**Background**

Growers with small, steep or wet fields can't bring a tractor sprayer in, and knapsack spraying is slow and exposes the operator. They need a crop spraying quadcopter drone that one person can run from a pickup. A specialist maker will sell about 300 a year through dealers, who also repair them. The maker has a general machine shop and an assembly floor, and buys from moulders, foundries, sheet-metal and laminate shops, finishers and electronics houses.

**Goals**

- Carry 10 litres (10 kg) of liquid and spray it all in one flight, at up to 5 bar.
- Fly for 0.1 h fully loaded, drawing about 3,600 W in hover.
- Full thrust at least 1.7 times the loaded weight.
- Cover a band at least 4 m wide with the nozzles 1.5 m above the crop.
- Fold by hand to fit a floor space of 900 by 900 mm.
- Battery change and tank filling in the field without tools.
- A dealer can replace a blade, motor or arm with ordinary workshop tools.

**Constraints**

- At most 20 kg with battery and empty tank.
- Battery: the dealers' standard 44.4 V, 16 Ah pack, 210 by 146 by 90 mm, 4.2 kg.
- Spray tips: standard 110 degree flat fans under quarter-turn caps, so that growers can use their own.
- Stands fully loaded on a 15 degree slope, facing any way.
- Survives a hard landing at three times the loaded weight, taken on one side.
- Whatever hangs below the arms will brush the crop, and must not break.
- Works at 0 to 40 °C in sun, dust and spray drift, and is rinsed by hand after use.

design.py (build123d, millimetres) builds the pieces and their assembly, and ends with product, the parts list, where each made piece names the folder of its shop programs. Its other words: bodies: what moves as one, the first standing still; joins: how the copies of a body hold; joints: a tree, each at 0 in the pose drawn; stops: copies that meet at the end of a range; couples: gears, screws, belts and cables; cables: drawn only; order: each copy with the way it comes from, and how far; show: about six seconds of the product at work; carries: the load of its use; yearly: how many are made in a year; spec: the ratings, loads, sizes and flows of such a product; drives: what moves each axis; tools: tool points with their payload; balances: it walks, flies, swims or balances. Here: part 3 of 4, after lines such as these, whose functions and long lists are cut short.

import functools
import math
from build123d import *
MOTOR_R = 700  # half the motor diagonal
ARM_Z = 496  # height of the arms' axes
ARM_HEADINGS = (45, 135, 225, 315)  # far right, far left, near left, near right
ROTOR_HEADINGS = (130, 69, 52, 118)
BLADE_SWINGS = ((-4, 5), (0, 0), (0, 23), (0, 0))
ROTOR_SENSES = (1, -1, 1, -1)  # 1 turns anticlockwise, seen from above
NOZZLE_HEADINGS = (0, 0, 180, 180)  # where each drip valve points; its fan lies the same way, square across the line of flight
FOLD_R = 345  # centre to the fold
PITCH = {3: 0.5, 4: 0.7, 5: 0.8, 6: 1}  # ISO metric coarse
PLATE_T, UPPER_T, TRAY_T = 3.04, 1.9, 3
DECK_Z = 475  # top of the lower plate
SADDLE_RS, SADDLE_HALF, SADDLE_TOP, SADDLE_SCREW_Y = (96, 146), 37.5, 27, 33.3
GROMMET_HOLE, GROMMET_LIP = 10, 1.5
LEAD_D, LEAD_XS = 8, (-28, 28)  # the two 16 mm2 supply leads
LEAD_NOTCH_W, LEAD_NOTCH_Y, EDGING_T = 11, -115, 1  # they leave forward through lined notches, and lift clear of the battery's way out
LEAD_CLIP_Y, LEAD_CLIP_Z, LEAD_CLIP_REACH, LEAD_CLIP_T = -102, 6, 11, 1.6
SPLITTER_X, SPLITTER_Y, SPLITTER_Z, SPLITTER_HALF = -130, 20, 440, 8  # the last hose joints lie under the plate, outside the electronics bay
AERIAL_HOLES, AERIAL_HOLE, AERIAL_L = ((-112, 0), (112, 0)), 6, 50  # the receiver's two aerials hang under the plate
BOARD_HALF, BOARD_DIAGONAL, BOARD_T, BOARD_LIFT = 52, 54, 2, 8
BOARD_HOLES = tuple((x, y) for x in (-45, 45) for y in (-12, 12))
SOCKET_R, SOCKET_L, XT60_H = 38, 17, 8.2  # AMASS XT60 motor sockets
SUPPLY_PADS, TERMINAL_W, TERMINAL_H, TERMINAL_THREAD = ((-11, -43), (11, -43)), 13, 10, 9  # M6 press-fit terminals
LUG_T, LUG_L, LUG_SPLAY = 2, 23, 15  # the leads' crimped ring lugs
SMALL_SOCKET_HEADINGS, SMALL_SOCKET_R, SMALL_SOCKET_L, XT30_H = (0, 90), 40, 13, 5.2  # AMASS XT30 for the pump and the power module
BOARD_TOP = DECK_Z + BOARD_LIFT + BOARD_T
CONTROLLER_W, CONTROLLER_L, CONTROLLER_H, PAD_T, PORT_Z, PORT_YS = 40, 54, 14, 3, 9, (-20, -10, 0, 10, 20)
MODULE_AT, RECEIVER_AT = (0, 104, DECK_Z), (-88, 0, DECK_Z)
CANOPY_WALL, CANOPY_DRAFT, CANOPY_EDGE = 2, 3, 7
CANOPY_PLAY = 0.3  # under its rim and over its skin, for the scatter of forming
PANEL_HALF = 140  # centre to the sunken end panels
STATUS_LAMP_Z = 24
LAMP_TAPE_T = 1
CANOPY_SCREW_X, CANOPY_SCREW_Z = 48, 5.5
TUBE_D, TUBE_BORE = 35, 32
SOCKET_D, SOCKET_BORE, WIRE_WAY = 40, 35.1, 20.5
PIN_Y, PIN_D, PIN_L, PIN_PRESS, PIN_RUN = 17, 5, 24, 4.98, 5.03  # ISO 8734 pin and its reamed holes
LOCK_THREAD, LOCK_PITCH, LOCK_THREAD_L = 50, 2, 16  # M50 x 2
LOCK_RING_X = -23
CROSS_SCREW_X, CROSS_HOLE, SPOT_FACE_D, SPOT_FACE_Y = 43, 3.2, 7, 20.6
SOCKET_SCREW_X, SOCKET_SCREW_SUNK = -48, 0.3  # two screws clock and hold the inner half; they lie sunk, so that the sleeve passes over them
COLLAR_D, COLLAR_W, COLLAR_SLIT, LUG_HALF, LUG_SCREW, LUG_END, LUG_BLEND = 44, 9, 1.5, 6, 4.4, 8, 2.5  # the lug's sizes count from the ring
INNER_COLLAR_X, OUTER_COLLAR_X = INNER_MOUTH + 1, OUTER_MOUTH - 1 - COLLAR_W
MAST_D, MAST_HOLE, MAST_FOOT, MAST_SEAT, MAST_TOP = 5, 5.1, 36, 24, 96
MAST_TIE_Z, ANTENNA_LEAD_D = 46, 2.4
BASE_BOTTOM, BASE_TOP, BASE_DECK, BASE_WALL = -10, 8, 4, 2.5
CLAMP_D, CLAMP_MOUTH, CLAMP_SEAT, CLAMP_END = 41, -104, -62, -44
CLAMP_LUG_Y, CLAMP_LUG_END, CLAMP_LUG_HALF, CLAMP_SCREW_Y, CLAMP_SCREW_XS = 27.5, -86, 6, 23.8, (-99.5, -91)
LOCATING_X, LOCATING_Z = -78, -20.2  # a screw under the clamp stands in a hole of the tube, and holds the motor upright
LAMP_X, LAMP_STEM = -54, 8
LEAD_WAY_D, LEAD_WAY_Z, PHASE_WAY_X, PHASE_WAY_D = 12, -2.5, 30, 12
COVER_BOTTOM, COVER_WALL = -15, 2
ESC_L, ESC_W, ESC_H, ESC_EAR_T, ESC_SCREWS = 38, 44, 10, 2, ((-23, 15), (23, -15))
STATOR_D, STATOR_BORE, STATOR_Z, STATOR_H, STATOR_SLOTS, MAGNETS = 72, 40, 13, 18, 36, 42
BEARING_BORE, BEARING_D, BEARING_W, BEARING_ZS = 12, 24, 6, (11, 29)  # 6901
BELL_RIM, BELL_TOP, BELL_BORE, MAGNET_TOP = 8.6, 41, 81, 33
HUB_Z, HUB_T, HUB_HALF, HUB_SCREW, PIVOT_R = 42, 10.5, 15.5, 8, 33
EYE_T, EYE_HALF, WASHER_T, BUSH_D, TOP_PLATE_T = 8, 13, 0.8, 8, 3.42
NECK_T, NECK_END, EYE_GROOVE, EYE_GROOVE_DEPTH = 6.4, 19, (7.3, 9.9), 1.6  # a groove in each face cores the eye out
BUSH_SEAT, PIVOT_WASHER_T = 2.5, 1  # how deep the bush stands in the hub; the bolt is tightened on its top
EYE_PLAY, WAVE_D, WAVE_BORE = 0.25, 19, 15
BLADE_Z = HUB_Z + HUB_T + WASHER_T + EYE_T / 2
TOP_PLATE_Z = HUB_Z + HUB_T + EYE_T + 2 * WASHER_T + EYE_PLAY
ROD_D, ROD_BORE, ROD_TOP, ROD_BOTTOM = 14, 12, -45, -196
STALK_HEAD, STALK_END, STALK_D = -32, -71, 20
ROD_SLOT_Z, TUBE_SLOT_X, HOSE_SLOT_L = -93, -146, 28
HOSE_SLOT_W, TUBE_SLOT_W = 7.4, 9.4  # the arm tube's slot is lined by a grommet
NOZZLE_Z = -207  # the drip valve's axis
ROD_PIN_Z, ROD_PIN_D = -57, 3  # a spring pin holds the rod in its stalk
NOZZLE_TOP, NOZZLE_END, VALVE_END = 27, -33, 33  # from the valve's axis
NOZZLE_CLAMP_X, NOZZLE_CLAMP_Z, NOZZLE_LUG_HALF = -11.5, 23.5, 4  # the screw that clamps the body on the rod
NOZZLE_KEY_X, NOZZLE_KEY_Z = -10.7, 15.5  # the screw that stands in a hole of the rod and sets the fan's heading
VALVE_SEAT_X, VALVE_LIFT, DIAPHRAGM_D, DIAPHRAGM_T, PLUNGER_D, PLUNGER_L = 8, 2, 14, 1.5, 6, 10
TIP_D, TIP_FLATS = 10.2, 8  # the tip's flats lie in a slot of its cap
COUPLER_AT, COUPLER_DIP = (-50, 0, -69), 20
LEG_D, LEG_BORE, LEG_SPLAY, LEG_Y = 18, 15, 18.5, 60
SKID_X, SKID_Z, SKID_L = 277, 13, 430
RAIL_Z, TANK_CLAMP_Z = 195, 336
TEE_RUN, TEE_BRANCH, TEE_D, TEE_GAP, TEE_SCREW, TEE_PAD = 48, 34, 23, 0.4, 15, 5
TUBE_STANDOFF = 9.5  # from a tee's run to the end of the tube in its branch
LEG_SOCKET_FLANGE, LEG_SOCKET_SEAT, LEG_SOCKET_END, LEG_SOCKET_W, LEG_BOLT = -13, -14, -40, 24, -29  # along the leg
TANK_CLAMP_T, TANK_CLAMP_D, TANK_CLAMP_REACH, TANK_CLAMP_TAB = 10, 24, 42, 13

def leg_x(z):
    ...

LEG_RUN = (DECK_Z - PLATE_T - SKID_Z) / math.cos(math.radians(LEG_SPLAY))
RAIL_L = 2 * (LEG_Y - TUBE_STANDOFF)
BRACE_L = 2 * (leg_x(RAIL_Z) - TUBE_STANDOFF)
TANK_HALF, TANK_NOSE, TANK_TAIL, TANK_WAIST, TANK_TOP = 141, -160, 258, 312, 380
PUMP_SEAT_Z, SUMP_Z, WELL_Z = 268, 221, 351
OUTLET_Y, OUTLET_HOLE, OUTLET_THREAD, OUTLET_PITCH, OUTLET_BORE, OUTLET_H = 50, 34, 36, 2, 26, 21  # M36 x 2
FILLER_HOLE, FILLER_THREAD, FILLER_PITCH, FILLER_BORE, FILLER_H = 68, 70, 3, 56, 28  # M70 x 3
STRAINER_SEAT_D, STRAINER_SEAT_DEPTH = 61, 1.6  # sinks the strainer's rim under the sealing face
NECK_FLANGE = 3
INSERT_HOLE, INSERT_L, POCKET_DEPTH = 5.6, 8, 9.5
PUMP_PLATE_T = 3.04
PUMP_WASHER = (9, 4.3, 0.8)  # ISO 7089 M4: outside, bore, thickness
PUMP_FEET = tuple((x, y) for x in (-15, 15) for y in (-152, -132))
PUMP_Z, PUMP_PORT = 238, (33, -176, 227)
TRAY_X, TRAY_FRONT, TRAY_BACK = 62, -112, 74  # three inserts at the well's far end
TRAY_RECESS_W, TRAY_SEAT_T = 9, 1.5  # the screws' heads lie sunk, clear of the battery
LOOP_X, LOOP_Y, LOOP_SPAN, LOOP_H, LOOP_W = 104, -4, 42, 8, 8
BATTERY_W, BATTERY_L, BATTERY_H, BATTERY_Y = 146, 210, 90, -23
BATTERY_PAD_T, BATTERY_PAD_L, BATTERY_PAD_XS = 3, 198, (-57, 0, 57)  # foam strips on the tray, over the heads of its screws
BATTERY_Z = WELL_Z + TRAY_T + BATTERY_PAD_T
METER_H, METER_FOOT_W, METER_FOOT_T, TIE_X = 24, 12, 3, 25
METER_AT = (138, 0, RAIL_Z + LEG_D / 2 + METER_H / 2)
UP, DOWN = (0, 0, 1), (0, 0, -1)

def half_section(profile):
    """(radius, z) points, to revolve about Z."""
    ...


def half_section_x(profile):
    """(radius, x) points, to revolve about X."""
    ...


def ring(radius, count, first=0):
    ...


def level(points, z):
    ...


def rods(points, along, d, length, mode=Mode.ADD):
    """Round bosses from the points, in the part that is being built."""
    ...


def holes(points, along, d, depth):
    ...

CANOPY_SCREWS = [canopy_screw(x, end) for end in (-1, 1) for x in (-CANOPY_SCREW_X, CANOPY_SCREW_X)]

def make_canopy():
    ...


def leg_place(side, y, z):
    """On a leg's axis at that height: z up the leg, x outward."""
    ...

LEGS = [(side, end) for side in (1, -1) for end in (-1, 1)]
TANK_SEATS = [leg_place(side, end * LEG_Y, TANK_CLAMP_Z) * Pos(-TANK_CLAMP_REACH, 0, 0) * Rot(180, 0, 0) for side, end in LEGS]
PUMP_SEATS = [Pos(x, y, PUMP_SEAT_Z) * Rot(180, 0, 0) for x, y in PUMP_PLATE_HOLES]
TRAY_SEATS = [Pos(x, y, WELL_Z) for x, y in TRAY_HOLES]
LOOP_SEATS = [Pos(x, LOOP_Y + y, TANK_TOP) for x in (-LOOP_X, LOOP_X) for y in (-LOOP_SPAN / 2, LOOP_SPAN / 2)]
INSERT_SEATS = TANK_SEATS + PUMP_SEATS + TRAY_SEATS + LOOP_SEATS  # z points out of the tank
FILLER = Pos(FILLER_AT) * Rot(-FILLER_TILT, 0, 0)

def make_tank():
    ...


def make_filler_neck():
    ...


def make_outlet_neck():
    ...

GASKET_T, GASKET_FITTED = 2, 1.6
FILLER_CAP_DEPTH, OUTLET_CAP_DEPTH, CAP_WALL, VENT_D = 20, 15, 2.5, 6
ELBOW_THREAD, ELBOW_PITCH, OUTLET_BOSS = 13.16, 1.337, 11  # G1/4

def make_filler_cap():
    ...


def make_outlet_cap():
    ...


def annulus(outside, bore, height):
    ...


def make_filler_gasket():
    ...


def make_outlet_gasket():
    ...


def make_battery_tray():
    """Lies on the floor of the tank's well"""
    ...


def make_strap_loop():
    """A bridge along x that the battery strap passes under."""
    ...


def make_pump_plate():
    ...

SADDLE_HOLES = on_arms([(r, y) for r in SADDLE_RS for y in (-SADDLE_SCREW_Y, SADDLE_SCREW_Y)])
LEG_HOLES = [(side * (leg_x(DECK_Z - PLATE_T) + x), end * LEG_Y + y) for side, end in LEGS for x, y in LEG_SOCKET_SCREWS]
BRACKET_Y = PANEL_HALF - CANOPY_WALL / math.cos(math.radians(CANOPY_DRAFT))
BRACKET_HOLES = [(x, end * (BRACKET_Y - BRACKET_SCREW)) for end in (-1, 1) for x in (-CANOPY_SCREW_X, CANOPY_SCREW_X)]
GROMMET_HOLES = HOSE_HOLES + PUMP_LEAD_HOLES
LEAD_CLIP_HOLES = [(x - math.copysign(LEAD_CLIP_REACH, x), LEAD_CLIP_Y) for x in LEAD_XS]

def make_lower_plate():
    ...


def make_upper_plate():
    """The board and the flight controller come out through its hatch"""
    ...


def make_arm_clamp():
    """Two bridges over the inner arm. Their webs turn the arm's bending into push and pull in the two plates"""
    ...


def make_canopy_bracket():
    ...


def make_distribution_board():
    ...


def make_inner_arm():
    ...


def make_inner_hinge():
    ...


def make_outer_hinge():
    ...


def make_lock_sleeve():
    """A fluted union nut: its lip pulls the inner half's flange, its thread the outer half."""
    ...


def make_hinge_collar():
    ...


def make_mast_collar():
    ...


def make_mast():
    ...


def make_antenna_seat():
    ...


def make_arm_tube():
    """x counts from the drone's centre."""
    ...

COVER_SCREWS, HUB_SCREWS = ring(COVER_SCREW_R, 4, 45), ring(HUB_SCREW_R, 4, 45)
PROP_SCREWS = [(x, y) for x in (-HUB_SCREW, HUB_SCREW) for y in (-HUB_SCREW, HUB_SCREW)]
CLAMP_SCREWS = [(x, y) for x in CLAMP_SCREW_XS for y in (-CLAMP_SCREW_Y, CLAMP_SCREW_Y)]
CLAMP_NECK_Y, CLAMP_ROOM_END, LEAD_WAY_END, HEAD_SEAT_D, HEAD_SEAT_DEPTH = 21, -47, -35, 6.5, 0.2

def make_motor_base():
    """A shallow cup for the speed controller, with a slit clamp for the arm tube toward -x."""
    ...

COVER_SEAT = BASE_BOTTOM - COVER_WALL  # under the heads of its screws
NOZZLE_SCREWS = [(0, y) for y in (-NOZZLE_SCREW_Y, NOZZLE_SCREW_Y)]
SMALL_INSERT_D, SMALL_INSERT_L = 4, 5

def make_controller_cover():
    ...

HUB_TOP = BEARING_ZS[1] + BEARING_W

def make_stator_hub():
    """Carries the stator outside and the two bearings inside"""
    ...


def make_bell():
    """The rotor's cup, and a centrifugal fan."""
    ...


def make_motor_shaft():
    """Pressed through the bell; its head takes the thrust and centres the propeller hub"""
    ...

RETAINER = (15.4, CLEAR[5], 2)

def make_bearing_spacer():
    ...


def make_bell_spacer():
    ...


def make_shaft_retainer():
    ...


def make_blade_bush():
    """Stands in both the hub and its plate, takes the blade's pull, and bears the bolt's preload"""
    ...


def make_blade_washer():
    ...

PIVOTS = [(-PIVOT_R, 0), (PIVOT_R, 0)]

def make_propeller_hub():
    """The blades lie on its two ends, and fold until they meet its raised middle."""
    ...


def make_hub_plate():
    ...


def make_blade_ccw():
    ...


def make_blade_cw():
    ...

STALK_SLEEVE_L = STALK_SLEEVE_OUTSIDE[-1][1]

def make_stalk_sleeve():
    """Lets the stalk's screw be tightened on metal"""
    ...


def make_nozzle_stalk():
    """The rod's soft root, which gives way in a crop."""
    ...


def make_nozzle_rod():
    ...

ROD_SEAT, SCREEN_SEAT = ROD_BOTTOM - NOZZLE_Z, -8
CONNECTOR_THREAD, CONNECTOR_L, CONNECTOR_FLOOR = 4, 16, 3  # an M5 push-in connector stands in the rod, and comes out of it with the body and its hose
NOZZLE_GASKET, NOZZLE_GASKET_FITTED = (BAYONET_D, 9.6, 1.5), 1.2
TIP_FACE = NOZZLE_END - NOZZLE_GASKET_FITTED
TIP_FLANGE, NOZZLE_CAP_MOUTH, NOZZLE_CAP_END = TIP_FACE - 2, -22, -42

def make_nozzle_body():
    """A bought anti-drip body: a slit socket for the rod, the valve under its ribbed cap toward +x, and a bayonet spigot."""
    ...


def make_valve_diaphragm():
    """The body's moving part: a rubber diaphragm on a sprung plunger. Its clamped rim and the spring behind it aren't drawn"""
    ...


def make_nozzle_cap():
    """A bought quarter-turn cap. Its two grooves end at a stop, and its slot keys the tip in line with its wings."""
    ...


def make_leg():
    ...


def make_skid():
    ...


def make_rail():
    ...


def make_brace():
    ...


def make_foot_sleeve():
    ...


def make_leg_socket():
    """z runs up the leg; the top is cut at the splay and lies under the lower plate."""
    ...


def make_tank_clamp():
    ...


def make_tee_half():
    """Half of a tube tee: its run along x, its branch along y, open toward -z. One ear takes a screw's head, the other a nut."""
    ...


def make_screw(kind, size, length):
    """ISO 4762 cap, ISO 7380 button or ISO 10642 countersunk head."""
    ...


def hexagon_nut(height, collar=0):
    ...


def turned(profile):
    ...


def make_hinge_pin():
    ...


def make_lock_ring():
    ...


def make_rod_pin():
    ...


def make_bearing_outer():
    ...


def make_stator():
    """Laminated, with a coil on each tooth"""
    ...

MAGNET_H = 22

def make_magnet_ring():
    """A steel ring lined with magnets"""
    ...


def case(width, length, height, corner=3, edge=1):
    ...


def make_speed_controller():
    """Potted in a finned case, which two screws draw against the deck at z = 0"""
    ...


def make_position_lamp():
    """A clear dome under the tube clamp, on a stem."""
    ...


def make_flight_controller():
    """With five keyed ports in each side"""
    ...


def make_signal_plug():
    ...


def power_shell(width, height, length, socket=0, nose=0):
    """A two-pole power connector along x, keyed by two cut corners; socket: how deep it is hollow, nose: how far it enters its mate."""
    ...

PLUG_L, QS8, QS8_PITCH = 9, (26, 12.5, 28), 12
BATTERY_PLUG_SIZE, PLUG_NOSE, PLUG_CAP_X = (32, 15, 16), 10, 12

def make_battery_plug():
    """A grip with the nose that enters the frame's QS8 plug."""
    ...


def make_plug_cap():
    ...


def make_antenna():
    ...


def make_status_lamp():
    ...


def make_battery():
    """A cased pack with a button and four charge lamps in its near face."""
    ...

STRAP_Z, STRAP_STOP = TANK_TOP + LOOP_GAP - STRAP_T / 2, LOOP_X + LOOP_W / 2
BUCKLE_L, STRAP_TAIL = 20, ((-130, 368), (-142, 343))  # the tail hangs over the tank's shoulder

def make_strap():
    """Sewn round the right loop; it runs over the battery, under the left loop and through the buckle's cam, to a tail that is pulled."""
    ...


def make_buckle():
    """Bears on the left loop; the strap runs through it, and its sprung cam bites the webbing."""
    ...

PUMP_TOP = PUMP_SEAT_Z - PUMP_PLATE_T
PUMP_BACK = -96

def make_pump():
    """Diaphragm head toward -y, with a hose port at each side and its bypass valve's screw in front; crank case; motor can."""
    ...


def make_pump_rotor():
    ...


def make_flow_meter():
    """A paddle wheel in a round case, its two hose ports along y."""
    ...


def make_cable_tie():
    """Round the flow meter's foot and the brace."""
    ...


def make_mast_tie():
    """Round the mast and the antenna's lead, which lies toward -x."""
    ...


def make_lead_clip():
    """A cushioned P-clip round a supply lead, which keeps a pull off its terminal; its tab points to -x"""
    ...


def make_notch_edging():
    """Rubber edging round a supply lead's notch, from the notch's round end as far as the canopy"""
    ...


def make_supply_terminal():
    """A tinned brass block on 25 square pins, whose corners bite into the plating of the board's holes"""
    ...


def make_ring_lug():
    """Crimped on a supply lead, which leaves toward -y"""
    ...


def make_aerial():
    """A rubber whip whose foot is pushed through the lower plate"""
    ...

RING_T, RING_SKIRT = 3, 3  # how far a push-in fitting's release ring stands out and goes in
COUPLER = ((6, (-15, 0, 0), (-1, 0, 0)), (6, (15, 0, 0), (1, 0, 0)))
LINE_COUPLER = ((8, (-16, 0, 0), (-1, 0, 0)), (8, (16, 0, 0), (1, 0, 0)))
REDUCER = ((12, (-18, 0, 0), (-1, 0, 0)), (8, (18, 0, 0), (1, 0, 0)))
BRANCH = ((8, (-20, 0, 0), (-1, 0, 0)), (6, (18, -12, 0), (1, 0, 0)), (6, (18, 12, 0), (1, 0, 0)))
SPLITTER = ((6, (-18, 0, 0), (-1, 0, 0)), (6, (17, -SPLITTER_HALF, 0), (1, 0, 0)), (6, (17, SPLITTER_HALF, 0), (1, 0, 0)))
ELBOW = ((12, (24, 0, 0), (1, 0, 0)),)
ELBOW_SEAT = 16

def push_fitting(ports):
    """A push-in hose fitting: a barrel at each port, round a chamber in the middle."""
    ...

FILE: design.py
def make_outlet_elbow():
    with BuildPart() as elbow:
        add(push_fitting(ELBOW))
        rods([(0, 0, 0)], UP, 14, ELBOW_SEAT - 5)
        with BuildSketch(Plane.XY.offset(ELBOW_SEAT)):
            RegularPolygon(8.5, 6, major_radius=False)
        extrude(amount=-5)
        rods([(0, 0, ELBOW_SEAT)], UP, ELBOW_THREAD, 9)
        holes([(0, 0, 0)], UP, 8.4, ELBOW_SEAT + 9)
    return elbow.part


def make_release_ring(size):
    bore, skirt, rim = size / 2, size / 2 + 1.52, size / 2 + 3.6
    return turned([(bore, -RING_SKIRT), (skirt, -RING_SKIRT), (skirt, 1), (rim, 1), (rim, RING_T), (bore, RING_T)])


def make_grommet():
    r = GROMMET_HOLE / 2
    top = PLATE_T + GROMMET_LIP
    return turned([(3.5, -GROMMET_LIP), (r + 2, -GROMMET_LIP), (r + 2, 0), (r, 0), (r, PLATE_T), (r + 2, PLATE_T), (r + 2, top), (3.5, top)])


def make_hose_grommet():
    """An oblong grommet that lies in the arm tube's wall, round the hose; its origin is on the tube's axis."""
    def band(outside, bore, lip):
        with BuildPart() as part:
            with BuildSketch():
                SlotOverall(HOSE_SLOT_L + 2 * lip, TUBE_SLOT_W + 2 * lip)
                SlotOverall(HOSE_SLOT_L - 2, HOSE_SLOT_W, mode=Mode.SUBTRACT)
            extrude(amount=-TUBE_D)
            revolve(half_section_x([(bore / 2, -20), (outside / 2, -20), (outside / 2, 20), (bore / 2, 20)]), Axis.X, mode=Mode.INTERSECT)
        return part.part

    with BuildPart() as grommet:
        add([band(TUBE_D + 2 * GROMMET_LIP, TUBE_D, 2), band(TUBE_D, TUBE_BORE, 0), band(TUBE_BORE, TUBE_BORE - 2, 1)])
    return grommet.part


def sleeve_grommet(hole, length):
    """Lines a drilled way for the motor's leads"""
    r = hole / 2
    return turned([(r - 1, -length), (r + 0.1, -length), (r + 0.1, 0), (r + 0.9, 0), (r + 0.9, 1), (r - 1, 1)])


def make_tank_insert():
    """Its knurl, which melts 0.35 into the pocket's wall, isn't drawn"""
    return turned([(2, 0), (INSERT_HOLE / 2, 0), (INSERT_HOLE / 2, -INSERT_L), (2, -INSERT_L)])


def make_cover_insert():
    return turned([(1.5, 0), (SMALL_INSERT_D / 2, 0), (SMALL_INSERT_D / 2, -SMALL_INSERT_L), (1.5, -SMALL_INSERT_L)])


def make_strainer():
    """A mesh basket that hangs in the filler neck; its mesh is drawn as holes"""
    with BuildPart() as basket:
        rim, cup = STRAINER_SEAT_D / 2 - 0.3, FILLER_BORE / 2 - 0.3
        revolve(half_section([(rim, 0), (rim, 1.2), (cup - 1, 1.2), (23, -44), (0, -44), (0, -45), (24, -45), (cup, 0)]), Axis.Z)
        holes(level(ring(18, 12) + ring(9, 6), -46), UP, 6, 3)
    return basket.part


def make_vent():
    """A rubber breather valve; its barb is pushed through the filler cap"""
    r = VENT_D / 2
    return turned([(1, -3), (r - 0.4, -3), (r + 0.6, 0), (r, 0), (r, CAP_WALL), (7, CAP_WALL), (6, CAP_WALL + 4), (1, CAP_WALL + 4)])


def make_spray_tip():
    """A 110 degree flat fan tip; its fan lies along x, between its flats."""
    with BuildPart() as tip:
        revolve(half_section([(0, 0), (TIP_D / 2, 0), (TIP_D / 2, -10), (3.5, -12), (0, -12)]), Axis.Z)
        with Locations((0, 0, -6)):
            Box(2 * TIP_D, TIP_FLATS, 12, mode=Mode.INTERSECT)
        rods([(0, 0, 0)], DOWN, 15.2, TIP_FACE - TIP_FLANGE)
        revolve(half_section([(0, 0), (2.8, 0), (2.8, -8), (0.6, -10), (0.6, -12), (0, -12)]), Axis.Z, mode=Mode.SUBTRACT)
        with Locations((0, 0, -12)):
            Box(12, 1.4, 3, mode=Mode.SUBTRACT)
    return tip.part


def make_tip_screen():
    """A thimble that stands on the tip's gasket; its mesh is drawn as seven holes"""
    with BuildPart() as screen:
        revolve(half_section([(4.7, 0), (5.7, 0), (5.7, 14), (0, 14), (0, 13), (4.7, 13)]), Axis.Z)
        holes(level([(0, 0)] + ring(3.2, 6), 13), UP, 2.2, 1)
    return screen.part


def make_hose_connector():
    """M5 to 6 mm hose, push-in, with a sealing washer under its round body and a hexagon socket inside; its collet is drawn as one with it"""
    with BuildPart() as connector:
        revolve(half_section([(1.25, -CONNECTOR_THREAD), (2.5, -CONNECTOR_THREAD), (2.5, 0), (5, 0), (5, CONNECTOR_L - 3), (4, CONNECTOR_L - 3),
                              (4, CONNECTOR_L - 1.2), (5, CONNECTOR_L - 1.2), (5, CONNECTOR_L), (3, CONNECTOR_L), (3, CONNECTOR_FLOOR), (1.25, CONNECTOR_FLOOR)]), Axis.Z)
        with BuildSketch():
            RegularPolygon(1.3, 6, major_radius=False)
        extrude(amount=CONNECTOR_FLOOR, mode=Mode.SUBTRACT)
    return connector.part


# ---------------------------------------------------------------- places
def aim(point, z):
    """A place whose z points that way: a screw's head looks along it."""
    return Location(Plane(point, z_dir=z))


def lying(point, x, y):
    return Location(Plane(point, x_dir=x, z_dir=Vector(x).cross(Vector(y))))


def spot(place, point=(0, 0, 0)):
    return [round(v, 3) for v in (place * Pos(point)).position]


def way(place, direction):
    return [round(v, 5) for v in ((place * Pos(direction)).position - place.position).normalized()]


HOME, FLIP = Location(), Rot(180, 0, 0)
ARMS = [Rot(0, 0, h) * Pos(0, 0, ARM_Z) for h in ARM_HEADINGS]
FOLDS = [arm * Pos(FOLD_R, 0, 0) for arm in ARMS]
MOTORS = [arm * Pos(MOTOR_R, 0, 0) for arm in ARMS]
ROTORS = [Pos(motor.position) * Rot(0, 0, h) for motor, h in zip(MOTORS, ROTOR_HEADINGS)]
BLADES = [[rotor * Rot(0, 0, turn) * Pos(PIVOT_R, 0, BLADE_Z) * Rot(0, 0, swing) for turn, swing in zip((0, 180), swings)]
          for rotor, swings in zip(ROTORS, BLADE_SWINGS)]
NOZZLES = [Pos(motor.position) * Pos(0, 0, NOZZLE_Z) * Rot(0, 0, h) for motor, h in zip(MOTORS, NOZZLE_HEADINGS)]
INNER_COLLARS = [fold * lying((INNER_COLLAR_X, 0, 0), (0, 1, 0), UP) for fold in FOLDS]
OUTER_COLLARS = [fold * lying((OUTER_COLLAR_X, 0, 0), (0, 1, 0), UP) for fold in FOLDS]
MAST = FOLDS[0] * Pos(INNER_COLLAR_X + COLLAR_W / 2, 0, 0)
LAMP_SEAT = Pos(LAMP_X, 0, -CLAMP_D / 2)
COUPLERS = [motor * Pos(COUPLER_AT) * Rot(0, COUPLER_DIP, 0) for motor in MOTORS]

LEG_FEET = [leg_place(side, end * LEG_Y, SKID_Z) for side, end in LEGS]
LEG_TOPS = [foot * Pos(0, 0, LEG_RUN) for foot in LEG_FEET]
TANK_CLAMPS = [leg_place(side, end * LEG_Y, TANK_CLAMP_Z) * Pos(0, 0, -TANK_CLAMP_T) for side, end in LEGS]
SIDES = (1, -1)


def side_tees(side):
    """One side's five tees: two on the skid, two on the legs, one on the rail."""
    up, rail_x = way(leg_place(side, 0, SKID_Z), UP), side * leg_x(RAIL_Z)
    return ([lying((side * SKID_X, end * LEG_Y, SKID_Z), (0, side, 0), up) for end in (-1, 1)]
            + [lying((rail_x, end * LEG_Y, RAIL_Z), Vector(up) * side * end, (0, -end, 0)) for end in (-1, 1)]
            + [lying((rail_x, 0, RAIL_Z), (0, side, 0), (-side, 0, 0))])


TEE_HALVES = [tee * Rot(0, turn, 0) for side in SIDES for turn in (0, 180) for tee in side_tees(side)]
BRACKETS = [Pos(x, end * BRACKET_Y, DECK_Z) * Rot(0, 0, 90 + 90 * end) for end in (-1, 1) for x in (-CANOPY_SCREW_X, CANOPY_SCREW_X)]
MOTOR_SOCKETS = [Rot(0, 0, h) * Pos(SOCKET_R, 0, BOARD_TOP + XT60_H / 2) for h in ARM_HEADINGS]
SMALL_SOCKETS = [Rot(0, 0, h) * Pos(SMALL_SOCKET_R, 0, BOARD_TOP + XT30_H / 2) for h in SMALL_SOCKET_HEADINGS]
CONTROLLER = Pos(0, 0, BOARD_TOP + PAD_T)
PORTS = [CONTROLLER * Pos(side * CONTROLLER_W / 2, y, PORT_Z) * Rot(0, 0, 90 - 90 * side) for side in SIDES for y in PORT_YS]
STATUS_LAMP = Pos(0, -PANEL_HALF, DECK_Z) * Rot(90 - CANOPY_DRAFT, 0, 0) * Pos(0, STATUS_LAMP_Z, LAMP_TAPE_T)
FILLER_CAP = FILLER * Pos(0, 0, FILLER_H + GASKET_FITTED)
OUTLET = Pos(0, OUTLET_Y, SUMP_Z) * FLIP
OUTLET_CAP = OUTLET * Pos(0, 0, OUTLET_H + GASKET_FITTED)
OUTLET_ELBOW = OUTLET_CAP * Pos(0, 0, OUTLET_BOSS + ELBOW_SEAT) * FLIP
FRAME_PLUG = lying((13, -178, 322), DOWN, (1, 0, 0))
BATTERY_PLUG = lying((198, -112, 332), (1, 0, -0.25), (0.25, 0, 1))
FEED_REDUCER = lying((-146, -112, 218), (-0.85, 0.6, 0), UP)
LINE_COUPLERS = [lying((-186, -31, 249), (0.1, 1, 1), (1, 0, 0)), lying((-172, -3, 300), (0.4, 0.2, 1), (1, 0, 0))]
FEED_BRANCH = lying((-158, 2, 354), (0.15, 0, 1), (1, 0, 0))
SPLITTERS = [lying((SPLITTER_X, end * SPLITTER_Y, SPLITTER_Z), UP, (0, 1, 0)) for end in (-1, 1)]
TERMINALS = [Pos(x, y, BOARD_TOP) for x, y in SUPPLY_PADS]
LUGS = [place * Pos(0, 0, TERMINAL_H) * Rot(0, 0, side * LUG_SPLAY) for place, side in zip(TERMINALS, (-1, 1))]
FITTINGS = ([(place, COUPLER) for place in COUPLERS] + [(place, LINE_COUPLER) for place in LINE_COUPLERS] + [(FEED_REDUCER, REDUCER), (FEED_BRANCH, BRANCH)]
            + [(place, SPLITTER) for place in SPLITTERS] + [(OUTLET_ELBOW, ELBOW)])


def ring_places(size):
    return [place * aim(mouth, out) for place, ports in FITTINGS for hose, mouth, out in ports if hose == size]


def lug_screw(outside, width):
    return aim((LUG_HALF, -outside / 2 - LUG_SCREW, width / 2), (1, 0, 0))


if __name__ == "__main__":
    cap, button, sunk = (functools.partial(make_screw, kind) for kind in ("ISO4762", "ISO7380", "ISO10642"))
    lock_nut, insert, grommet, tie = hexagon_nut(2.4, 1.6), make_tank_insert(), make_grommet(), make_cable_tie()
    leg, skid, rail, foot = make_leg(), make_skid(), make_rail(), make_foot_sleeve()
    pin, o_ring, diaphragm, rod_pin = make_hinge_pin(), make_lock_ring(), make_valve_diaphragm(), make_rod_pin()
    inner_ring, outer_ring, stator, magnets = annulus(15.8, BEARING_BORE, BEARING_W), make_bearing_outer(), make_stator(), make_magnet_ring()
    spacer, bell_spacer, retainer, bush, washer = make_bearing_spacer(), make_bell_spacer(), make_shaft_retainer(), make_blade_bush(), make_blade_washer()
    esc, lamp, signal_plug = make_speed_controller(), make_position_lamp(), make_signal_plug()
    gasket, tip, screen, connector = annulus(*NOZZLE_GASKET), make_spray_tip(), make_tip_screen(), make_hose_connector()
    stalk_sleeve, aerial, wave_washer = make_stalk_sleeve(), make_aerial(), annulus(WAVE_D, WAVE_BORE, EYE_GROOVE_DEPTH + EYE_PLAY)
    terminal, ring_lug, lead_clip, edging = make_supply_terminal(), make_ring_lug(), make_lead_clip(), make_notch_edging()
    xt60_socket, xt60_plug = power_shell(15.5, XT60_H, SOCKET_L, socket=7), power_shell(15.5, XT60_H, PLUG_L, nose=7)
    xt30_socket, xt30_plug = power_shell(10.2, XT30_H, SMALL_SOCKET_L, socket=5), power_shell(10.2, XT30_H, PLUG_L, nose=5)
    coupler, line_coupler, splitter = push_fitting(COUPLER), push_fitting(LINE_COUPLER), push_fitting(SPLITTER)
    ring_6, ring_8, ring_12 = make_release_ring(6), make_release_ring(8), make_release_ring(12)
    board_spacer, small_insert, steel_washer = hexagon_nut(BOARD_LIFT), make_cover_insert(), annulus(12, 4.3, PIVOT_WASHER_T)
    lead_grommet, phase_grommet = sleeve_grommet(LEAD_WAY_D, 8), sleeve_grommet(PHASE_WAY_D, BASE_TOP - BASE_DECK)
    hose_grommet = make_hose_grommet()
    battery_pad, pump_washer = case(25, BATTERY_PAD_L, BATTERY_PAD_T, 3, 0.3), annulus(*PUMP_WASHER)
    under_deck, upper_z = DECK_Z - PLATE_T, ARM_Z + SADDLE_TOP
    assembly = Compound(children=[
        Pos(0, 0, under_deck) * make_lower_plate(),  # Lower plate-1
        Pos(0, 0, upper_z) * make_upper_plate(),  # Upper plate-1
        Pos(0, 0, DECK_Z) * make_canopy(),  # Canopy-1
        *[place * make_canopy_bracket() for place in BRACKETS],  # Canopy bracket
        *[aim((x, y, under_deck), DOWN) * button(3, 10) for x, y in BRACKET_HOLES],  # Bracket screw

        *[Pos(0, 0, DECK_Z) * Location(seat.offset(CANOPY_PLAY)) * button(3, 8) for seat in CANOPY_SCREWS],  # Canopy screw
        *[arm * make_inner_arm() for arm in ARMS],  # Inner arm
        *[arm * make_arm_clamp() for arm in ARMS],  # Arm clamp
        *[aim((x, y, under_deck), DOWN) * button(4, 10) for x, y in SADDLE_HOLES],  # Arm clamp screw
        *[Pos(x, y, upper_z + UPPER_T) * button(4, 10) for x, y in SADDLE_HOLES],  # Upper plate screw
        *[Pos(x, y, under_deck) * grommet for x, y in GROMMET_HOLES],  # Grommet
        *[Pos(x, LEAD_NOTCH_Y, under_deck) * edging for x in LEAD_XS],  # Notch edging
        *[Pos(x, LEAD_CLIP_Y, DECK_Z) * Rot(0, 0, 180 * (x < 0)) * lead_clip for x in LEAD_XS],  # Lead clip
        *[aim((x, y, under_deck), DOWN) * button(3, 10) for x, y in LEAD_CLIP_HOLES],  # Clip screw
        *[Pos(x, y, DECK_Z + LEAD_CLIP_T) * lock_nut for x, y in LEAD_CLIP_HOLES],  # Clip nut
        *[Pos(x, y, under_deck) * aerial for x, y in AERIAL_HOLES],  # Aerial
        *[Pos(x, y, DECK_Z) * board_spacer for x, y in BOARD_HOLES],  # Board spacer
        *[aim((x, y, under_deck), DOWN) * button(3, 6) for x, y in BOARD_HOLES],  # Spacer screw
        Pos(0, 0, BOARD_TOP - BOARD_T) * make_distribution_board(),  # Distribution board-1
        *[Pos(x, y, BOARD_TOP) * button(3, 6) for x, y in BOARD_HOLES],  # Board screw
        *[place * terminal for place in TERMINALS],  # Supply terminal
        *[place * ring_lug for place in LUGS],  # Ring lug
        *[place * Pos(0, 0, LUG_T) * button(6, 10) for place in LUGS],  # Terminal screw
        *[place * xt60_socket for place in MOTOR_SOCKETS],  # Motor socket
        *[place * Pos(SOCKET_L, 0, 0) * xt60_plug for place in MOTOR_SOCKETS],  # Motor plug
        *[place * xt30_socket for place in SMALL_SOCKETS],  # Small socket
        *[place * Pos(SMALL_SOCKET_L, 0, 0) * xt30_plug for place in SMALL_SOCKETS],  # Small plug
        Pos(0, 0, BOARD_TOP) * case(CONTROLLER_W - 4, CONTROLLER_L - 4, PAD_T, 2, 0.3),  # Damping pad-1
        CONTROLLER * make_flight_controller(),  # Flight controller-1
        *[port * signal_plug for port in PORTS],  # Signal plug
        Pos(MODULE_AT) * case(44, 34, 14),  # Power module-1
        Pos(RECEIVER_AT) * case(30, 44, 12),  # Receiver-1
        STATUS_LAMP * Pos(0, 0, -LAMP_TAPE_T) * case(19, 19, LAMP_TAPE_T, 3, 0.1),  # Lamp tape-1
        STATUS_LAMP * make_status_lamp(),  # Status lamp-1
        FRAME_PLUG * power_shell(*QS8, socket=PLUG_NOSE + 1),  # Frame plug-1
        *[fold * make_inner_hinge() for fold in FOLDS],  # Inner hinge
        *[fold * make_outer_hinge() for fold in FOLDS],  # Outer hinge
        *[fold * Pos(0, PIN_Y, -PIN_L / 2) * pin for fold in FOLDS],  # Hinge pin
        *[fold * aim((LOCK_RING_X, 0, 0), (1, 0, 0)) * o_ring for fold in FOLDS],  # Lock ring
        *[fold * make_lock_sleeve() for fold in FOLDS],  # Lock sleeve
        *[place * make_hinge_collar() for place in OUTER_COLLARS + INNER_COLLARS[1:]],  # Hinge collar
        INNER_COLLARS[0] * make_mast_collar(),  # Mast collar-1
        *[place * lug_screw(COLLAR_D, COLLAR_W) * cap(3, 12) for place in OUTER_COLLARS + INNER_COLLARS],  # Collar screw
        *[fold * aim((CROSS_SCREW_X, side * SPOT_FACE_Y, 0), (0, side, 0)) * button(3, 5) for fold in FOLDS for side in SIDES],  # Cross screw
        *[fold * aim((SOCKET_SCREW_X, 0, side * (SOCKET_D / 2 - SOCKET_SCREW_SUNK)), (0, 0, side)) * sunk(3, 6) for fold in FOLDS for side in SIDES],  # Hinge screw
        MAST * Pos(0, 0, MAST_SEAT) * make_mast(),  # Mast-1
        MAST * Pos(0, 0, MAST_TOP) * make_antenna_seat(),  # Antenna seat-1
        MAST * Pos(0, 0, MAST_TOP) * make_antenna(),  # Antenna-1
        MAST * Pos(0, 0, MAST_TIE_Z) * make_mast_tie(),  # Mast tie-1
        *[arm * make_arm_tube() for arm in ARMS],  # Arm tube
        *[motor * Pos(TUBE_SLOT_X, 0, 0) * hose_grommet for motor in MOTORS],  # Hose grommet
        *[motor * make_motor_base() for motor in MOTORS],  # Motor base
        *[motor * Pos(x, y, CLAMP_LUG_HALF - HEAD_SEAT_DEPTH) * cap(3, 12) for motor in MOTORS for x, y in CLAMP_SCREWS],  # Base clamp screw
        *[motor * aim((LOCATING_X, 0, LOCATING_Z), DOWN) * button(3, 5) for motor in MOTORS],  # Locating screw
        *[motor * aim((CLAMP_ROOM_END, 0, LEAD_WAY_Z), (-1, 0, 0)) * lead_grommet for motor in MOTORS],  # Lead grommet
        *[motor * Pos(PHASE_WAY_X, 0, BASE_TOP) * phase_grommet for motor in MOTORS],  # Phase grommet
        *[motor * make_stator_hub() for motor in MOTORS],  # Stator hub
        *[motor * aim((x, y, BASE_DECK), DOWN) * sunk(3, 10) for motor in MOTORS for x, y in HUB_SCREWS],  # Stator hub screw
        *[motor * Pos(0, 0, STATOR_Z) * stator for motor in MOTORS],  # Stator
        *[motor * Pos(0, 0, z) * outer_ring for motor in MOTORS for z in BEARING_ZS],  # Bearing outer ring
        *[motor * Pos(0, 0, z) * inner_ring for motor in MOTORS for z in BEARING_ZS],  # Bearing inner ring
        *[motor * Pos(0, 0, BEARING_ZS[0] + BEARING_W) * spacer for motor in MOTORS],  # Bearing spacer
        *[motor * Pos(0, 0, HUB_TOP) * bell_spacer for motor in MOTORS],  # Bell spacer
        *[motor * Pos(0, 0, BEARING_ZS[0] - RETAINER[2]) * retainer for motor in MOTORS],  # Shaft retainer
        *[motor * aim((0, 0, BEARING_ZS[0] - RETAINER[2]), DOWN) * button(5, 10) for motor in MOTORS],  # Retainer screw
        *[motor * Pos(0, 0, BASE_DECK) * esc for motor in MOTORS],  # Speed controller
        *[motor * aim((x, y, BASE_DECK - ESC_EAR_T), DOWN) * button(3, 6) for motor in MOTORS for x, y in ESC_SCREWS],  # Controller screw
        *[motor * make_controller_cover() for motor in MOTORS],  # Controller cover
        *[motor * aim((x, y, COVER_SEAT), DOWN) * button(3, 8) for motor in MOTORS for x, y in COVER_SCREWS],  # Cover screw
        *[motor * Pos(x, y, COVER_BOTTOM) * FLIP * small_insert for motor in MOTORS for x, y in NOZZLE_SCREWS],  # Cover insert
        *[motor * LAMP_SEAT * lamp for motor in MOTORS],  # Position lamp
        *[rotor * make_bell() for rotor in ROTORS],  # Bell
        *[rotor * Pos(0, 0, MAGNET_TOP - MAGNET_H) * magnets for rotor in ROTORS],  # Magnet ring
        *[rotor * make_motor_shaft() for rotor in ROTORS],  # Motor shaft
        *[rotor * Pos(0, 0, HUB_Z) * make_propeller_hub() for rotor in ROTORS],  # Propeller hub
        *[rotor * Pos(0, 0, TOP_PLATE_Z) * make_hub_plate() for rotor in ROTORS],  # Hub plate
        *[rotor * Pos(x, y, TOP_PLATE_Z + TOP_PLATE_T) * button(3, 28) for rotor in ROTORS for x, y in PROP_SCREWS],  # Propeller screw
        *[place * make_blade_ccw() for pair, sense in zip(BLADES, ROTOR_SENSES) if sense > 0 for place in pair],  # Blade CCW
        *[place * make_blade_cw() for pair, sense in zip(BLADES, ROTOR_SENSES) if sense < 0 for place in pair],  # Blade CW
        *[place * Pos(0, 0, -EYE_T / 2 - WASHER_T - BUSH_SEAT) * bush for pair in BLADES for place in pair],  # Blade bush
        *[place * Pos(0, 0, z) * washer for pair in BLADES for place in pair for z in (-EYE_T / 2 - WASHER_T, EYE_T / 2 + EYE_PLAY)],  # Blade washer
        *[place * Pos(0, 0, EYE_T / 2 - EYE_GROOVE_DEPTH) * wave_washer for pair in BLADES for place in pair],  # Wave washer
        *[rotor * Pos(x, y, TOP_PLATE_Z + TOP_PLATE_T) * steel_washer for rotor in ROTORS for x, y in PIVOTS[::-1]],  # Pivot washer
        *[rotor * Pos(x, y, TOP_PLATE_Z + TOP_PLATE_T + PIVOT_WASHER_T) * button(4, 25) for rotor in ROTORS for x, y in PIVOTS[::-1]],  # Pivot bolt
        *[motor * make_nozzle_stalk() for motor in MOTORS],  # Nozzle stalk
        *[motor * aim((x, y, COVER_BOTTOM), DOWN) * stalk_sleeve for motor in MOTORS for x, y in NOZZLE_SCREWS],  # Stalk sleeve
        *[motor * aim((x, y, COVER_BOTTOM - STALK_SLEEVE_L), DOWN) * cap(3, 10) for motor in MOTORS for x, y in NOZZLE_SCREWS],  # Stalk screw
        *[motor * make_nozzle_rod() for motor in MOTORS],  # Nozzle rod
        *[motor * aim((-STALK_D / 2, 0, ROD_PIN_Z), (1, 0, 0)) * rod_pin for motor in MOTORS],  # Rod pin
        *[nozzle * make_nozzle_body() for nozzle in NOZZLES],  # Nozzle body
        *[nozzle * Pos(VALVE_SEAT_X, 0, 0) * diaphragm for nozzle in NOZZLES],  # Valve diaphragm
        *[nozzle * aim((NOZZLE_CLAMP_X, NOZZLE_LUG_HALF, NOZZLE_CLAMP_Z), (0, 1, 0)) * button(3, 8) for nozzle in NOZZLES],  # Nozzle clamp screw
        *[nozzle * aim((NOZZLE_KEY_X, 0, NOZZLE_KEY_Z), (-1, 0, 0)) * button(3, 5) for nozzle in NOZZLES],  # Nozzle key screw
        *[nozzle * Pos(0, 0, ROD_SEAT) * connector for nozzle in NOZZLES],  # Hose connector
        *[nozzle * Pos(0, 0, TIP_FACE - 0.15) * gasket for nozzle in NOZZLES],  # Nozzle gasket
        *[nozzle * Pos(0, 0, NOZZLE_END + 0.2) * screen for nozzle in NOZZLES],  # Tip screen
        *[nozzle * Pos(0, 0, TIP_FACE) * tip for nozzle in NOZZLES],  # Spray tip
        *[nozzle * make_nozzle_cap() for nozzle in NOZZLES],  # Nozzle cap
        *[top * make_leg_socket() for top in LEG_TOPS],  # Leg socket
        *[Pos(x, y, DECK_Z) * button(3, 8) for x, y in LEG_HOLES],  # Socket screw
        *[top * aim((0, -LEG_SOCKET_W / 2, LEG_BOLT), (0, -1, 0)) * cap(3, 30) for top in LEG_TOPS],  # Leg bolt
        *[top * aim((0, LEG_SOCKET_W / 2, LEG_BOLT), (0, 1, 0)) * lock_nut for top in LEG_TOPS],  # Leg nut
        *[place * Pos(0, 0, TUBE_STANDOFF) * leg for place in LEG_FEET],  # Leg
        *[leg_place(side, 0, SKID_Z) * Rot(90, 0, 0) * Pos(0, 0, -SKID_L / 2) * skid for side in SIDES],  # Skid
        *[aim((side * SKID_X, end * SKID_L / 2, SKID_Z), (0, -end, 0)) * foot for side, end in LEGS],  # Foot sleeve
        *[Rot(0, 0, turn) * lying((leg_x(RAIL_Z), -RAIL_L / 2, RAIL_Z), UP, (1, 0, 0)) * rail for turn in (0, 180)],  # Rail
        lying((-BRACE_L / 2, 0, RAIL_Z), UP, (0, -1, 0)) * make_brace(),  # Brace-1
        *[place * make_tee_half() for place in TEE_HALVES],  # Tee half
        *[place * Pos(TEE_SCREW, TEE_SCREW, TEE_PAD) * cap(3, 16) for place in TEE_HALVES],  # Tee screw
        *[place * Pos(-TEE_SCREW, TEE_SCREW, TEE_PAD) * Rot(0, 0, 45) * lock_nut for place in TEE_HALVES],  # Tee nut
        *[place * make_tank_clamp() for place in TANK_CLAMPS],  # Tank clamp
        *[place * lug_screw(TANK_CLAMP_D, TANK_CLAMP_T) * cap(3, 12) for place in TANK_CLAMPS],  # Tank clamp screw
        *[seat * Pos(0, 0, TANK_CLAMP_T) * cap(4, 16) for seat in TANK_SEATS],  # Tank screw
        HOME * make_tank(),  # Tank-1
        *[seat * insert for seat in INSERT_SEATS],  # Tank insert
        FILLER * make_filler_neck(),  # Filler neck-1
        FILLER * Pos(0, 0, FILLER_H - STRAINER_SEAT_DEPTH) * make_strainer(),  # Strainer-1
        FILLER_CAP * Pos(0, 0, -(GASKET_T + GASKET_FITTED) / 2) * make_filler_gasket(),  # Filler gasket-1
        FILLER_CAP * make_filler_cap(),  # Filler cap-1
        FILLER_CAP * make_vent(),  # Vent-1
        OUTLET * make_outlet_neck(),  # Outlet neck-1
        OUTLET_CAP * Pos(0, 0, -(GASKET_T + GASKET_FITTED) / 2) * make_outlet_gasket(),  # Outlet gasket-1
        OUTLET_CAP * make_outlet_cap(),  # Outlet cap-1
        OUTLET_ELBOW * make_outlet_elbow(),  # Outlet elbow-1
        Pos(0, 0, WELL_Z) * make_battery_tray(),  # Battery tray-1
        *[seat * Pos(0, 0, TRAY_SEAT_T) * button(4, 10) for seat in TRAY_SEATS],  # Tray screw
        *[Pos(x, LOOP_Y, TANK_TOP) * Rot(0, 0, 90) * make_strap_loop() for x in (-LOOP_X, LOOP_X)],  # Strap loop
        *[seat * Pos(0, 0, LOOP_H) * button(4, 16) for seat in LOOP_SEATS],  # Loop screw
        *[Pos(x, (TRAY_FRONT + TRAY_BACK) / 2, WELL_Z + TRAY_T) * battery_pad for x in BATTERY_PAD_XS],  # Battery pad
        Pos(0, BATTERY_Y, BATTERY_Z) * make_battery(),  # Battery-1
        Pos(0, LOOP_Y, 0) * make_strap(),  # Strap-1
        Pos(-STRAP_STOP - BUCKLE_L / 2, LOOP_Y, TANK_TOP) * make_buckle(),  # Buckle-1
        BATTERY_PLUG * make_battery_plug(),  # Battery plug-1
        BATTERY_PLUG * make_plug_cap(),  # Plug cap-1
        Pos(0, 0, PUMP_TOP) * make_pump_plate(),  # Pump plate-1
        *[seat * Pos(0, 0, PUMP_PLATE_T) * pump_washer for seat in PUMP_SEATS],  # Pump plate washer
        *[seat * Pos(0, 0, PUMP_PLATE_T + PUMP_WASHER[2]) * button(4, 10) for seat in PUMP_SEATS],  # Pump plate screw
        *[Pos(x, y, PUMP_SEAT_Z) * sunk(3, 8) for x, y in PUMP_FEET],  # Pump screw
        HOME * make_pump(),  # Pump-1
        aim((0, PUMP_BACK, PUMP_Z), (0, -1, 0)) * make_pump_rotor(),  # Pump rotor-1
        Pos(METER_AT) * make_flow_meter(),  # Flow meter-1
        *[Pos(METER_AT) * Pos(x, 0, 0) * tie for x in (-TIE_X, TIE_X)],  # Cable tie
        *[place * coupler for place in COUPLERS],  # Hose coupler
        *[place * line_coupler for place in LINE_COUPLERS],  # Line coupler
        FEED_REDUCER * push_fitting(REDUCER),  # Reducer-1
        FEED_BRANCH * push_fitting(BRANCH),  # Hose branch-1
        *[place * splitter for place in SPLITTERS],  # Hose splitter
        *[place * ring_6 for place in ring_places(6)],  # Release ring 6
        *[place * ring_8 for place in ring_places(8)],  # Release ring 8
        *[place * ring_12 for place in ring_places(12)],  # Release ring 12
    ])


# ---------------------------------------------------------------- product
ALUMINIUM, HARD_ALUMINIUM, SHEET_ALUMINIUM, FREE_STAINLESS = "aluminium 6061-T6", "aluminium 7075-T6", "aluminium 5052-H32", "stainless steel 303"
DIE_ALUMINIUM = "aluminium A380"
LAMINATE, NYLON, ACETAL, FKM = "phenolic laminate", "PA6-GF30", "acetal (POM)", "rubber FKM"
BLACK, ANODISED, CHARCOAL, STAINLESS = "#18181a plastic", "#1b1b1d anodised aluminium", "#1f2023 plastic", "stainless steel"
AMBER, BLUE_RING, WHITE = "#e8a524 plastic", "#1f49c8 plastic", "#e6e4e4 plastic"


def thread(male, d, pitch, start, end):
    return {"male": male, "d": d, "pitch": pitch, "from": list(start), "to": list(end)}


def made(name, material, finish, **more):
    return {name: {"folder": name.lower().replace(" ", "_"), "material": material, "finish": finish, **more}}


def bought(name, what, finish, material, grams, **more):
    return {name: {"bought": what, "finish": finish, "material": material, "grams": grams, **more}}


def standard(what, *names, finish=STAINLESS):
    return {name: {"bought": what, "finish": finish} for name in names}


PUMP_NAME = "diaphragm pump 5 L/min, with built-in bypass valve set to 0.5 MPa, brushless motor 44 V 60 W and driver"
NOZZLE_NAME = "anti-drip nozzle body for a 14 mm rod, 1 MPa, with sprung FKM diaphragm valve opening at 0.7 bar and quarter-turn spigot"
PLUG_NAME = "QS8-S anti-spark plug, 8 mm contacts, 110 A continuous, 300 A peak"
MOTOR_NAME = "frameless outer-rotor brushless motor 44 V 3 kW, 100 rpm/V, stator 72 x 18, 36 slots, 42 magnets"
DARK_STEEL = "#26262a stainless steel"
PIECES = {
    **made("Lower plate", ALUMINIUM, ANODISED),
    **made("Upper plate", ALUMINIUM, ANODISED),
    **made("Battery tray", LAMINATE, CHARCOAL),
    **made("Canopy", "ASA", "#1874d2 plastic"),
    **made("Canopy bracket", ALUMINIUM, "aluminium"),
    **made("Inner arm", DIE_ALUMINIUM, "#1f2023 paint"),
    **made("Arm clamp", ALUMINIUM, ANODISED),
    **made("Arm tube", ALUMINIUM, ANODISED),
    **made("Inner hinge", ALUMINIUM, ANODISED),
    **made("Outer hinge", ALUMINIUM, ANODISED, threads=[thread(True, LOCK_THREAD, LOCK_PITCH, (1, 0, 0), (LOCK_THREAD_L, 0, 0))]),
    **made("Lock sleeve", NYLON, BLACK, threads=[thread(False, LOCK_THREAD, LOCK_PITCH, (0, 0, 0), (LOCK_THREAD_L, 0, 0))]),
    **made("Hinge collar", ALUMINIUM, ANODISED),
    **made("Mast collar", ALUMINIUM, ANODISED),
    **made("Mast", HARD_ALUMINIUM, ANODISED),
    **made("Antenna seat", ALUMINIUM, ANODISED),
    **made("Motor base", ALUMINIUM, ANODISED),
    **made("Controller cover", NYLON, BLACK),
    **made("Stator hub", ALUMINIUM, "aluminium"),
    **made("Bell", ALUMINIUM, ANODISED),
    **made("Motor shaft", FREE_STAINLESS, STAINLESS),
    **made("Bearing spacer", ALUMINIUM, "aluminium"),
    **made("Bell spacer", ALUMINIUM, "aluminium"),
    **made("Shaft retainer", FREE_STAINLESS, STAINLESS),
    **made("Propeller hub", ALUMINIUM, ANODISED),
    **made("Hub plate", ALUMINIUM, ANODISED),
    **made("Blade bush", FREE_STAINLESS, STAINLESS),
    **made("Blade washer", ACETAL, BLACK),
    **made("Blade CCW", NYLON, "#3a3f49 plastic"),
    **made("Blade CW", NYLON, "#3a3f49 plastic"),
    **made("Nozzle stalk", "silicone", "black rubber"),
    **made("Stalk sleeve", FREE_STAINLESS, STAINLESS),
    **made("Nozzle rod", LAMINATE, CHARCOAL),
    **made("Leg socket", ALUMINIUM, ANODISED),
    **made("Leg", HARD_ALUMINIUM, ANODISED),
    **made("Skid", ALUMINIUM, ANODISED),
    **made("Rail", ALUMINIUM, ANODISED),
    **made("Brace", ALUMINIUM, ANODISED),
    **made("Foot sleeve", "foam", "#3c3d42 foam"),
    **made("Tee half", NYLON, BLACK),
    **made("Tank clamp", ALUMINIUM, ANODISED),
    **made("Tank", "HDPE", WHITE),
    **made("Filler neck", "HDPE", WHITE, threads=[thread(True, FILLER_THREAD, FILLER_PITCH, (0, 0, NECK_FLANGE + FILLER_PITCH), (0, 0, FILLER_H))]),
    **made("Outlet neck", "HDPE", WHITE, threads=[thread(True, OUTLET_THREAD, OUTLET_PITCH, (0, 0, NECK_FLANGE + OUTLET_PITCH), (0, 0, OUTLET_H))]),
    **made("Filler cap", "PP", BLACK, threads=[thread(False, FILLER_THREAD, FILLER_PITCH, (0, 0, -GASKET_T), (0, 0, -FILLER_CAP_DEPTH))]),
    **made("Outlet cap", "PP", WHITE, threads=[thread(False, OUTLET_THREAD, OUTLET_PITCH, (0, 0, -GASKET_T), (0, 0, -OUTLET_CAP_DEPTH)),
                                               thread(False, ELBOW_THREAD, ELBOW_PITCH, (0, 0, 0), (0, 0, OUTLET_BOSS))]),
    **made("Filler gasket", FKM, "black rubber"),
    **made("Outlet gasket", FKM, "black rubber"),
    **made("Strap loop", ALUMINIUM, ANODISED),
    **made("Pump plate", SHEET_ALUMINIUM, ANODISED),
    **made("Distribution board", "FR4", "#141414 plastic"),
    **standard("ISO7380 M3x5", "Cross screw", "Locating screw", "Nozzle key screw"),
    **standard("ISO7380 M3x6", "Spacer screw", "Board screw", "Controller screw"),
    **standard("ISO7380 M3x8", "Canopy screw", "Cover screw", "Socket screw", "Nozzle clamp screw"),
    **standard("ISO7380 M3x10", "Bracket screw", "Clip screw"),
    **standard("ISO7380 M3x28", "Propeller screw", finish=DARK_STEEL),
    **standard("ISO7380 M4x10", "Pump plate screw", "Arm clamp screw", "Upper plate screw", "Tray screw"),
    **standard("ISO7380 M4x16", "Loop screw"),
    **standard("ISO7380 M4x25", "Pivot bolt"),
    **standard("ISO7380 M5x10", "Retainer screw"),
    **standard("ISO7380 M6x10", "Terminal screw"),
    **standard("ISO4762 M3x10", "Stalk screw"),
    **standard("ISO4762 M3x12", "Base clamp screw"),
    **standard("ISO4762 M3x12", "Collar screw", "Tank clamp screw", finish=DARK_STEEL),
    **standard("ISO4762 M3x16", "Tee screw", finish=DARK_STEEL),
    **standard("ISO4762 M3x30", "Leg bolt"),
    **standard("ISO4762 M4x16", "Tank screw"),
    **standard("ISO10642 M3x6", "Hinge screw"),
    **standard("ISO10642 M3x8", "Pump screw"),
    **standard("ISO10642 M3x10", "Stator hub screw"),
    **standard("ISO7089 M4", "Pump plate washer"),
    **standard("ISO10511 M3", "Leg nut", "Tee nut", "Clip nut"),
    **bought("Wave washer", "stainless 17-7 PH nested wave spring washer 19 x 15 x 0.25, two turns, three waves, free height 2.5, 45 N at 1.85",
             STAINLESS, "stainless steel", 0.4),
    **bought("Pivot washer", "large washer ISO 7093 M4", STAINLESS, "stainless steel", 0.8),
    **bought("Rod pin", "stainless spring pin ISO 8752 3 x 20", STAINLESS, "stainless steel", 0.7),
    **bought("Hinge pin", "hardened stainless dowel pin ISO 8734 5 x 24", STAINLESS, "stainless steel 420", 3.7),
    **standard("BEARING 6901", "Bearing outer ring", "Bearing inner ring"),
    **standard("ORING 37x2", "Lock ring", finish="black rubber"),
    **standard("INSERT M3x5", "Cover insert", finish="brass"),
    **bought("Tank insert", "heat-set insert M4 x 8, knurl 6.3, for a 5.6 hole", "brass", "brass", 0.8,
             threads=[thread(False, 4, PITCH[4], (0, 0, 0), (0, 0, -INSERT_L))]),
    **bought("Board spacer", "hexagon spacer M3 x 8, tapped through", "brass", "brass", 1.3,
             threads=[thread(False, 3, PITCH[3], (0, 0, 0), (0, 0, BOARD_LIFT))]),
    **bought("Grommet", "rubber grommet 10 x 7", "black rubber", "rubber", 0.6),
    **bought("Hose grommet", "oblong rubber grommet 28 x 9.4 for a 1.5 mm wall", "black rubber", "rubber", 0.6),
    **bought("Lead grommet", "rubber sleeve grommet 12 x 10 x 8", "black rubber", "rubber", 0.4),
    **bought("Phase grommet", "rubber sleeve grommet 12 x 10 x 4", "black rubber", "rubber", 0.3),
    **bought("Battery pad", "adhesive foam strip 25 x 3", "#2c2c2e foam", "foam", 2),
    **bought("Stator", MOTOR_NAME, "copper", "electrical steel", 340),
    **bought("Magnet ring", MOTOR_NAME, "nickel", "steel", 125),
    **bought("Speed controller", "potted field-oriented motor controller 44 V 80 A in a finned case", ANODISED, "aluminium", 60),
    **bought("Position lamp", "LED position lamp 12 V 1 W", "clear", "PC", 4),
    **bought("Flight controller", "flight controller 5 V 2 W with gyroscopes, accelerometers and barometer", "#2a2a2e anodised aluminium", "aluminium", 70),
    **bought("Damping pad", "adhesive foam damping pad 36 x 50 x 3", "grey foam", "foam", 1),
    **bought("Power module", "power module, 44 V to 5 V 3 A, fused, with battery monitor", BLACK, "ABS", 40),
    **bought("Receiver", "radio receiver 2.4 GHz, 5 V", BLACK, "ABS", 18),
    **bought("Aerial", "whip aerial 2.4 GHz with push-in foot and coaxial lead", "black rubber", "rubber", 3),
    **bought("Status lamp", "LED status lamp 5 V with USB port", BLACK, "ABS", 8),
    **bought("Lamp tape", "double-sided foam tape 19 x 19 x 1", "#2c2c2e foam", "foam", 0.1),
    **bought("Antenna", "satellite antenna with compass, 5 V", "white plastic", "ABS", 40),
    **bought("Signal plug", "keyed signal plug, 4 way", "white plastic", "PA6", 0.4),
    **bought("Motor socket", "XT60 board socket 60 A", AMBER, "PA6", 4),
    **bought("Motor plug", "XT60 plug 60 A", AMBER, "PA6", 4),
    **bought("Small socket", "XT30 board socket 15 A", AMBER, "PA6", 1.5),
    **bought("Small plug", "XT30 plug 15 A", AMBER, "PA6", 1.5),
    **bought("Frame plug", PLUG_NAME, AMBER, "PA6", 24),
    **bought("Battery plug", PLUG_NAME + ", with grip", AMBER, "PA6", 26),
    **bought("Supply terminal", "press-fit power terminal M6, 25 pins, 240 A", "tin", "brass", 12,
             threads=[thread(False, 6, PITCH[6], (0, 0, TERMINAL_H), (0, 0, TERMINAL_H - TERMINAL_THREAD))]),
    **bought("Ring lug", "crimp ring lug 16 mm2, M6", "tin", "copper", 5),
    **bought("Lead clip", "cushioned P-clip 8 mm", BLACK, "PA6", 1.5),
    **bought("Notch edging", "self-adhesive rubber edging strip for 3 mm plate", "black rubber", "rubber", 0.6),
    **bought("Plug cap", "dust cap for a battery plug", "black rubber", "rubber", 4),
    **bought("Battery", "lithium polymer battery 44.4 V 16 Ah with protection board and thermistor", "#161816 plastic", "ABS", 4200),
    **bought("Strap", "webbing strap 25 mm with a sewn eye", "black fabric", "fabric", 12, flexible=True),
    **bought("Buckle", "cam buckle 25 mm", BLACK, "acetal", 5),

    **bought("Pump", PUMP_NAME, BLACK, "PA6", 290, threads=[thread(False, 3, PITCH[3], (x, y, PUMP_TOP), (x, y, PUMP_TOP - 7)) for x, y in PUMP_FEET]),
    **bought("Pump rotor", PUMP_NAME, ANODISED, "steel", 90),
    **bought("Flow meter", "paddle wheel flow meter 5 V, 0.3 to 10 L/min", "white plastic", "acetal", 45),
    **bought("Cable tie", "cable tie 3.6 mm", "white plastic", "PA6", 1, flexible=True),
    **bought("Mast tie", "cable tie 2.5 mm", BLACK, "PA6", 0.3, flexible=True),
    **bought("Strainer", "filler basket strainer 60 mm", "white plastic", "PP", 10),
    **bought("Vent", "tank breather valve, FKM", "black rubber", FKM, 1),
    **bought("Nozzle body", NOZZLE_NAME, BLACK, NYLON, 22,
             threads=[thread(False, 5, PITCH[5], (0, 0, ROD_SEAT), (0, 0, ROD_SEAT - CONNECTOR_THREAD - 1.5)),
                      thread(False, 3, PITCH[3], (NOZZLE_KEY_X, 0, NOZZLE_KEY_Z), (-ROD_D / 2, 0, NOZZLE_KEY_Z)),
                      thread(False, 3, PITCH[3], (NOZZLE_CLAMP_X, 0, NOZZLE_CLAMP_Z), (NOZZLE_CLAMP_X, -NOZZLE_LUG_HALF, NOZZLE_CLAMP_Z))]),
    **bought("Valve diaphragm", NOZZLE_NAME, "black rubber", FKM, 1),
    **bought("Nozzle cap", "quarter-turn nozzle cap, slotted for flat fan tips", "#14a06c plastic", "PA6", 5),
    **bought("Nozzle gasket", "seat gasket for a quarter-turn nozzle cap, FKM", "black rubber", FKM, 0.4),
    **bought("Hose connector", "push-in connector M5 to 6 mm hose, 1 MPa, round body 10 mm, with seal", STAINLESS, "stainless steel 316", 5,
             threads=[thread(True, 5, PITCH[5], (0, 0, 0), (0, 0, -CONNECTOR_THREAD))]),
    **bought("Spray tip", "flat fan spray tip 110-01", "#e8551e plastic", "acetal", 1.5),
    **bought("Tip screen", "tip screen, 100 mesh", STAINLESS, "stainless steel", 1),
    **bought("Outlet elbow", "push-in elbow G1/4 to 12 mm, with O-ring", BLACK, "acetal", 14,
             threads=[thread(True, ELBOW_THREAD, ELBOW_PITCH, (0, 0, ELBOW_SEAT), (0, 0, ELBOW_SEAT + 9))]),
    **bought("Hose coupler", "push-in coupler 6 mm", BLACK, "acetal", 4),
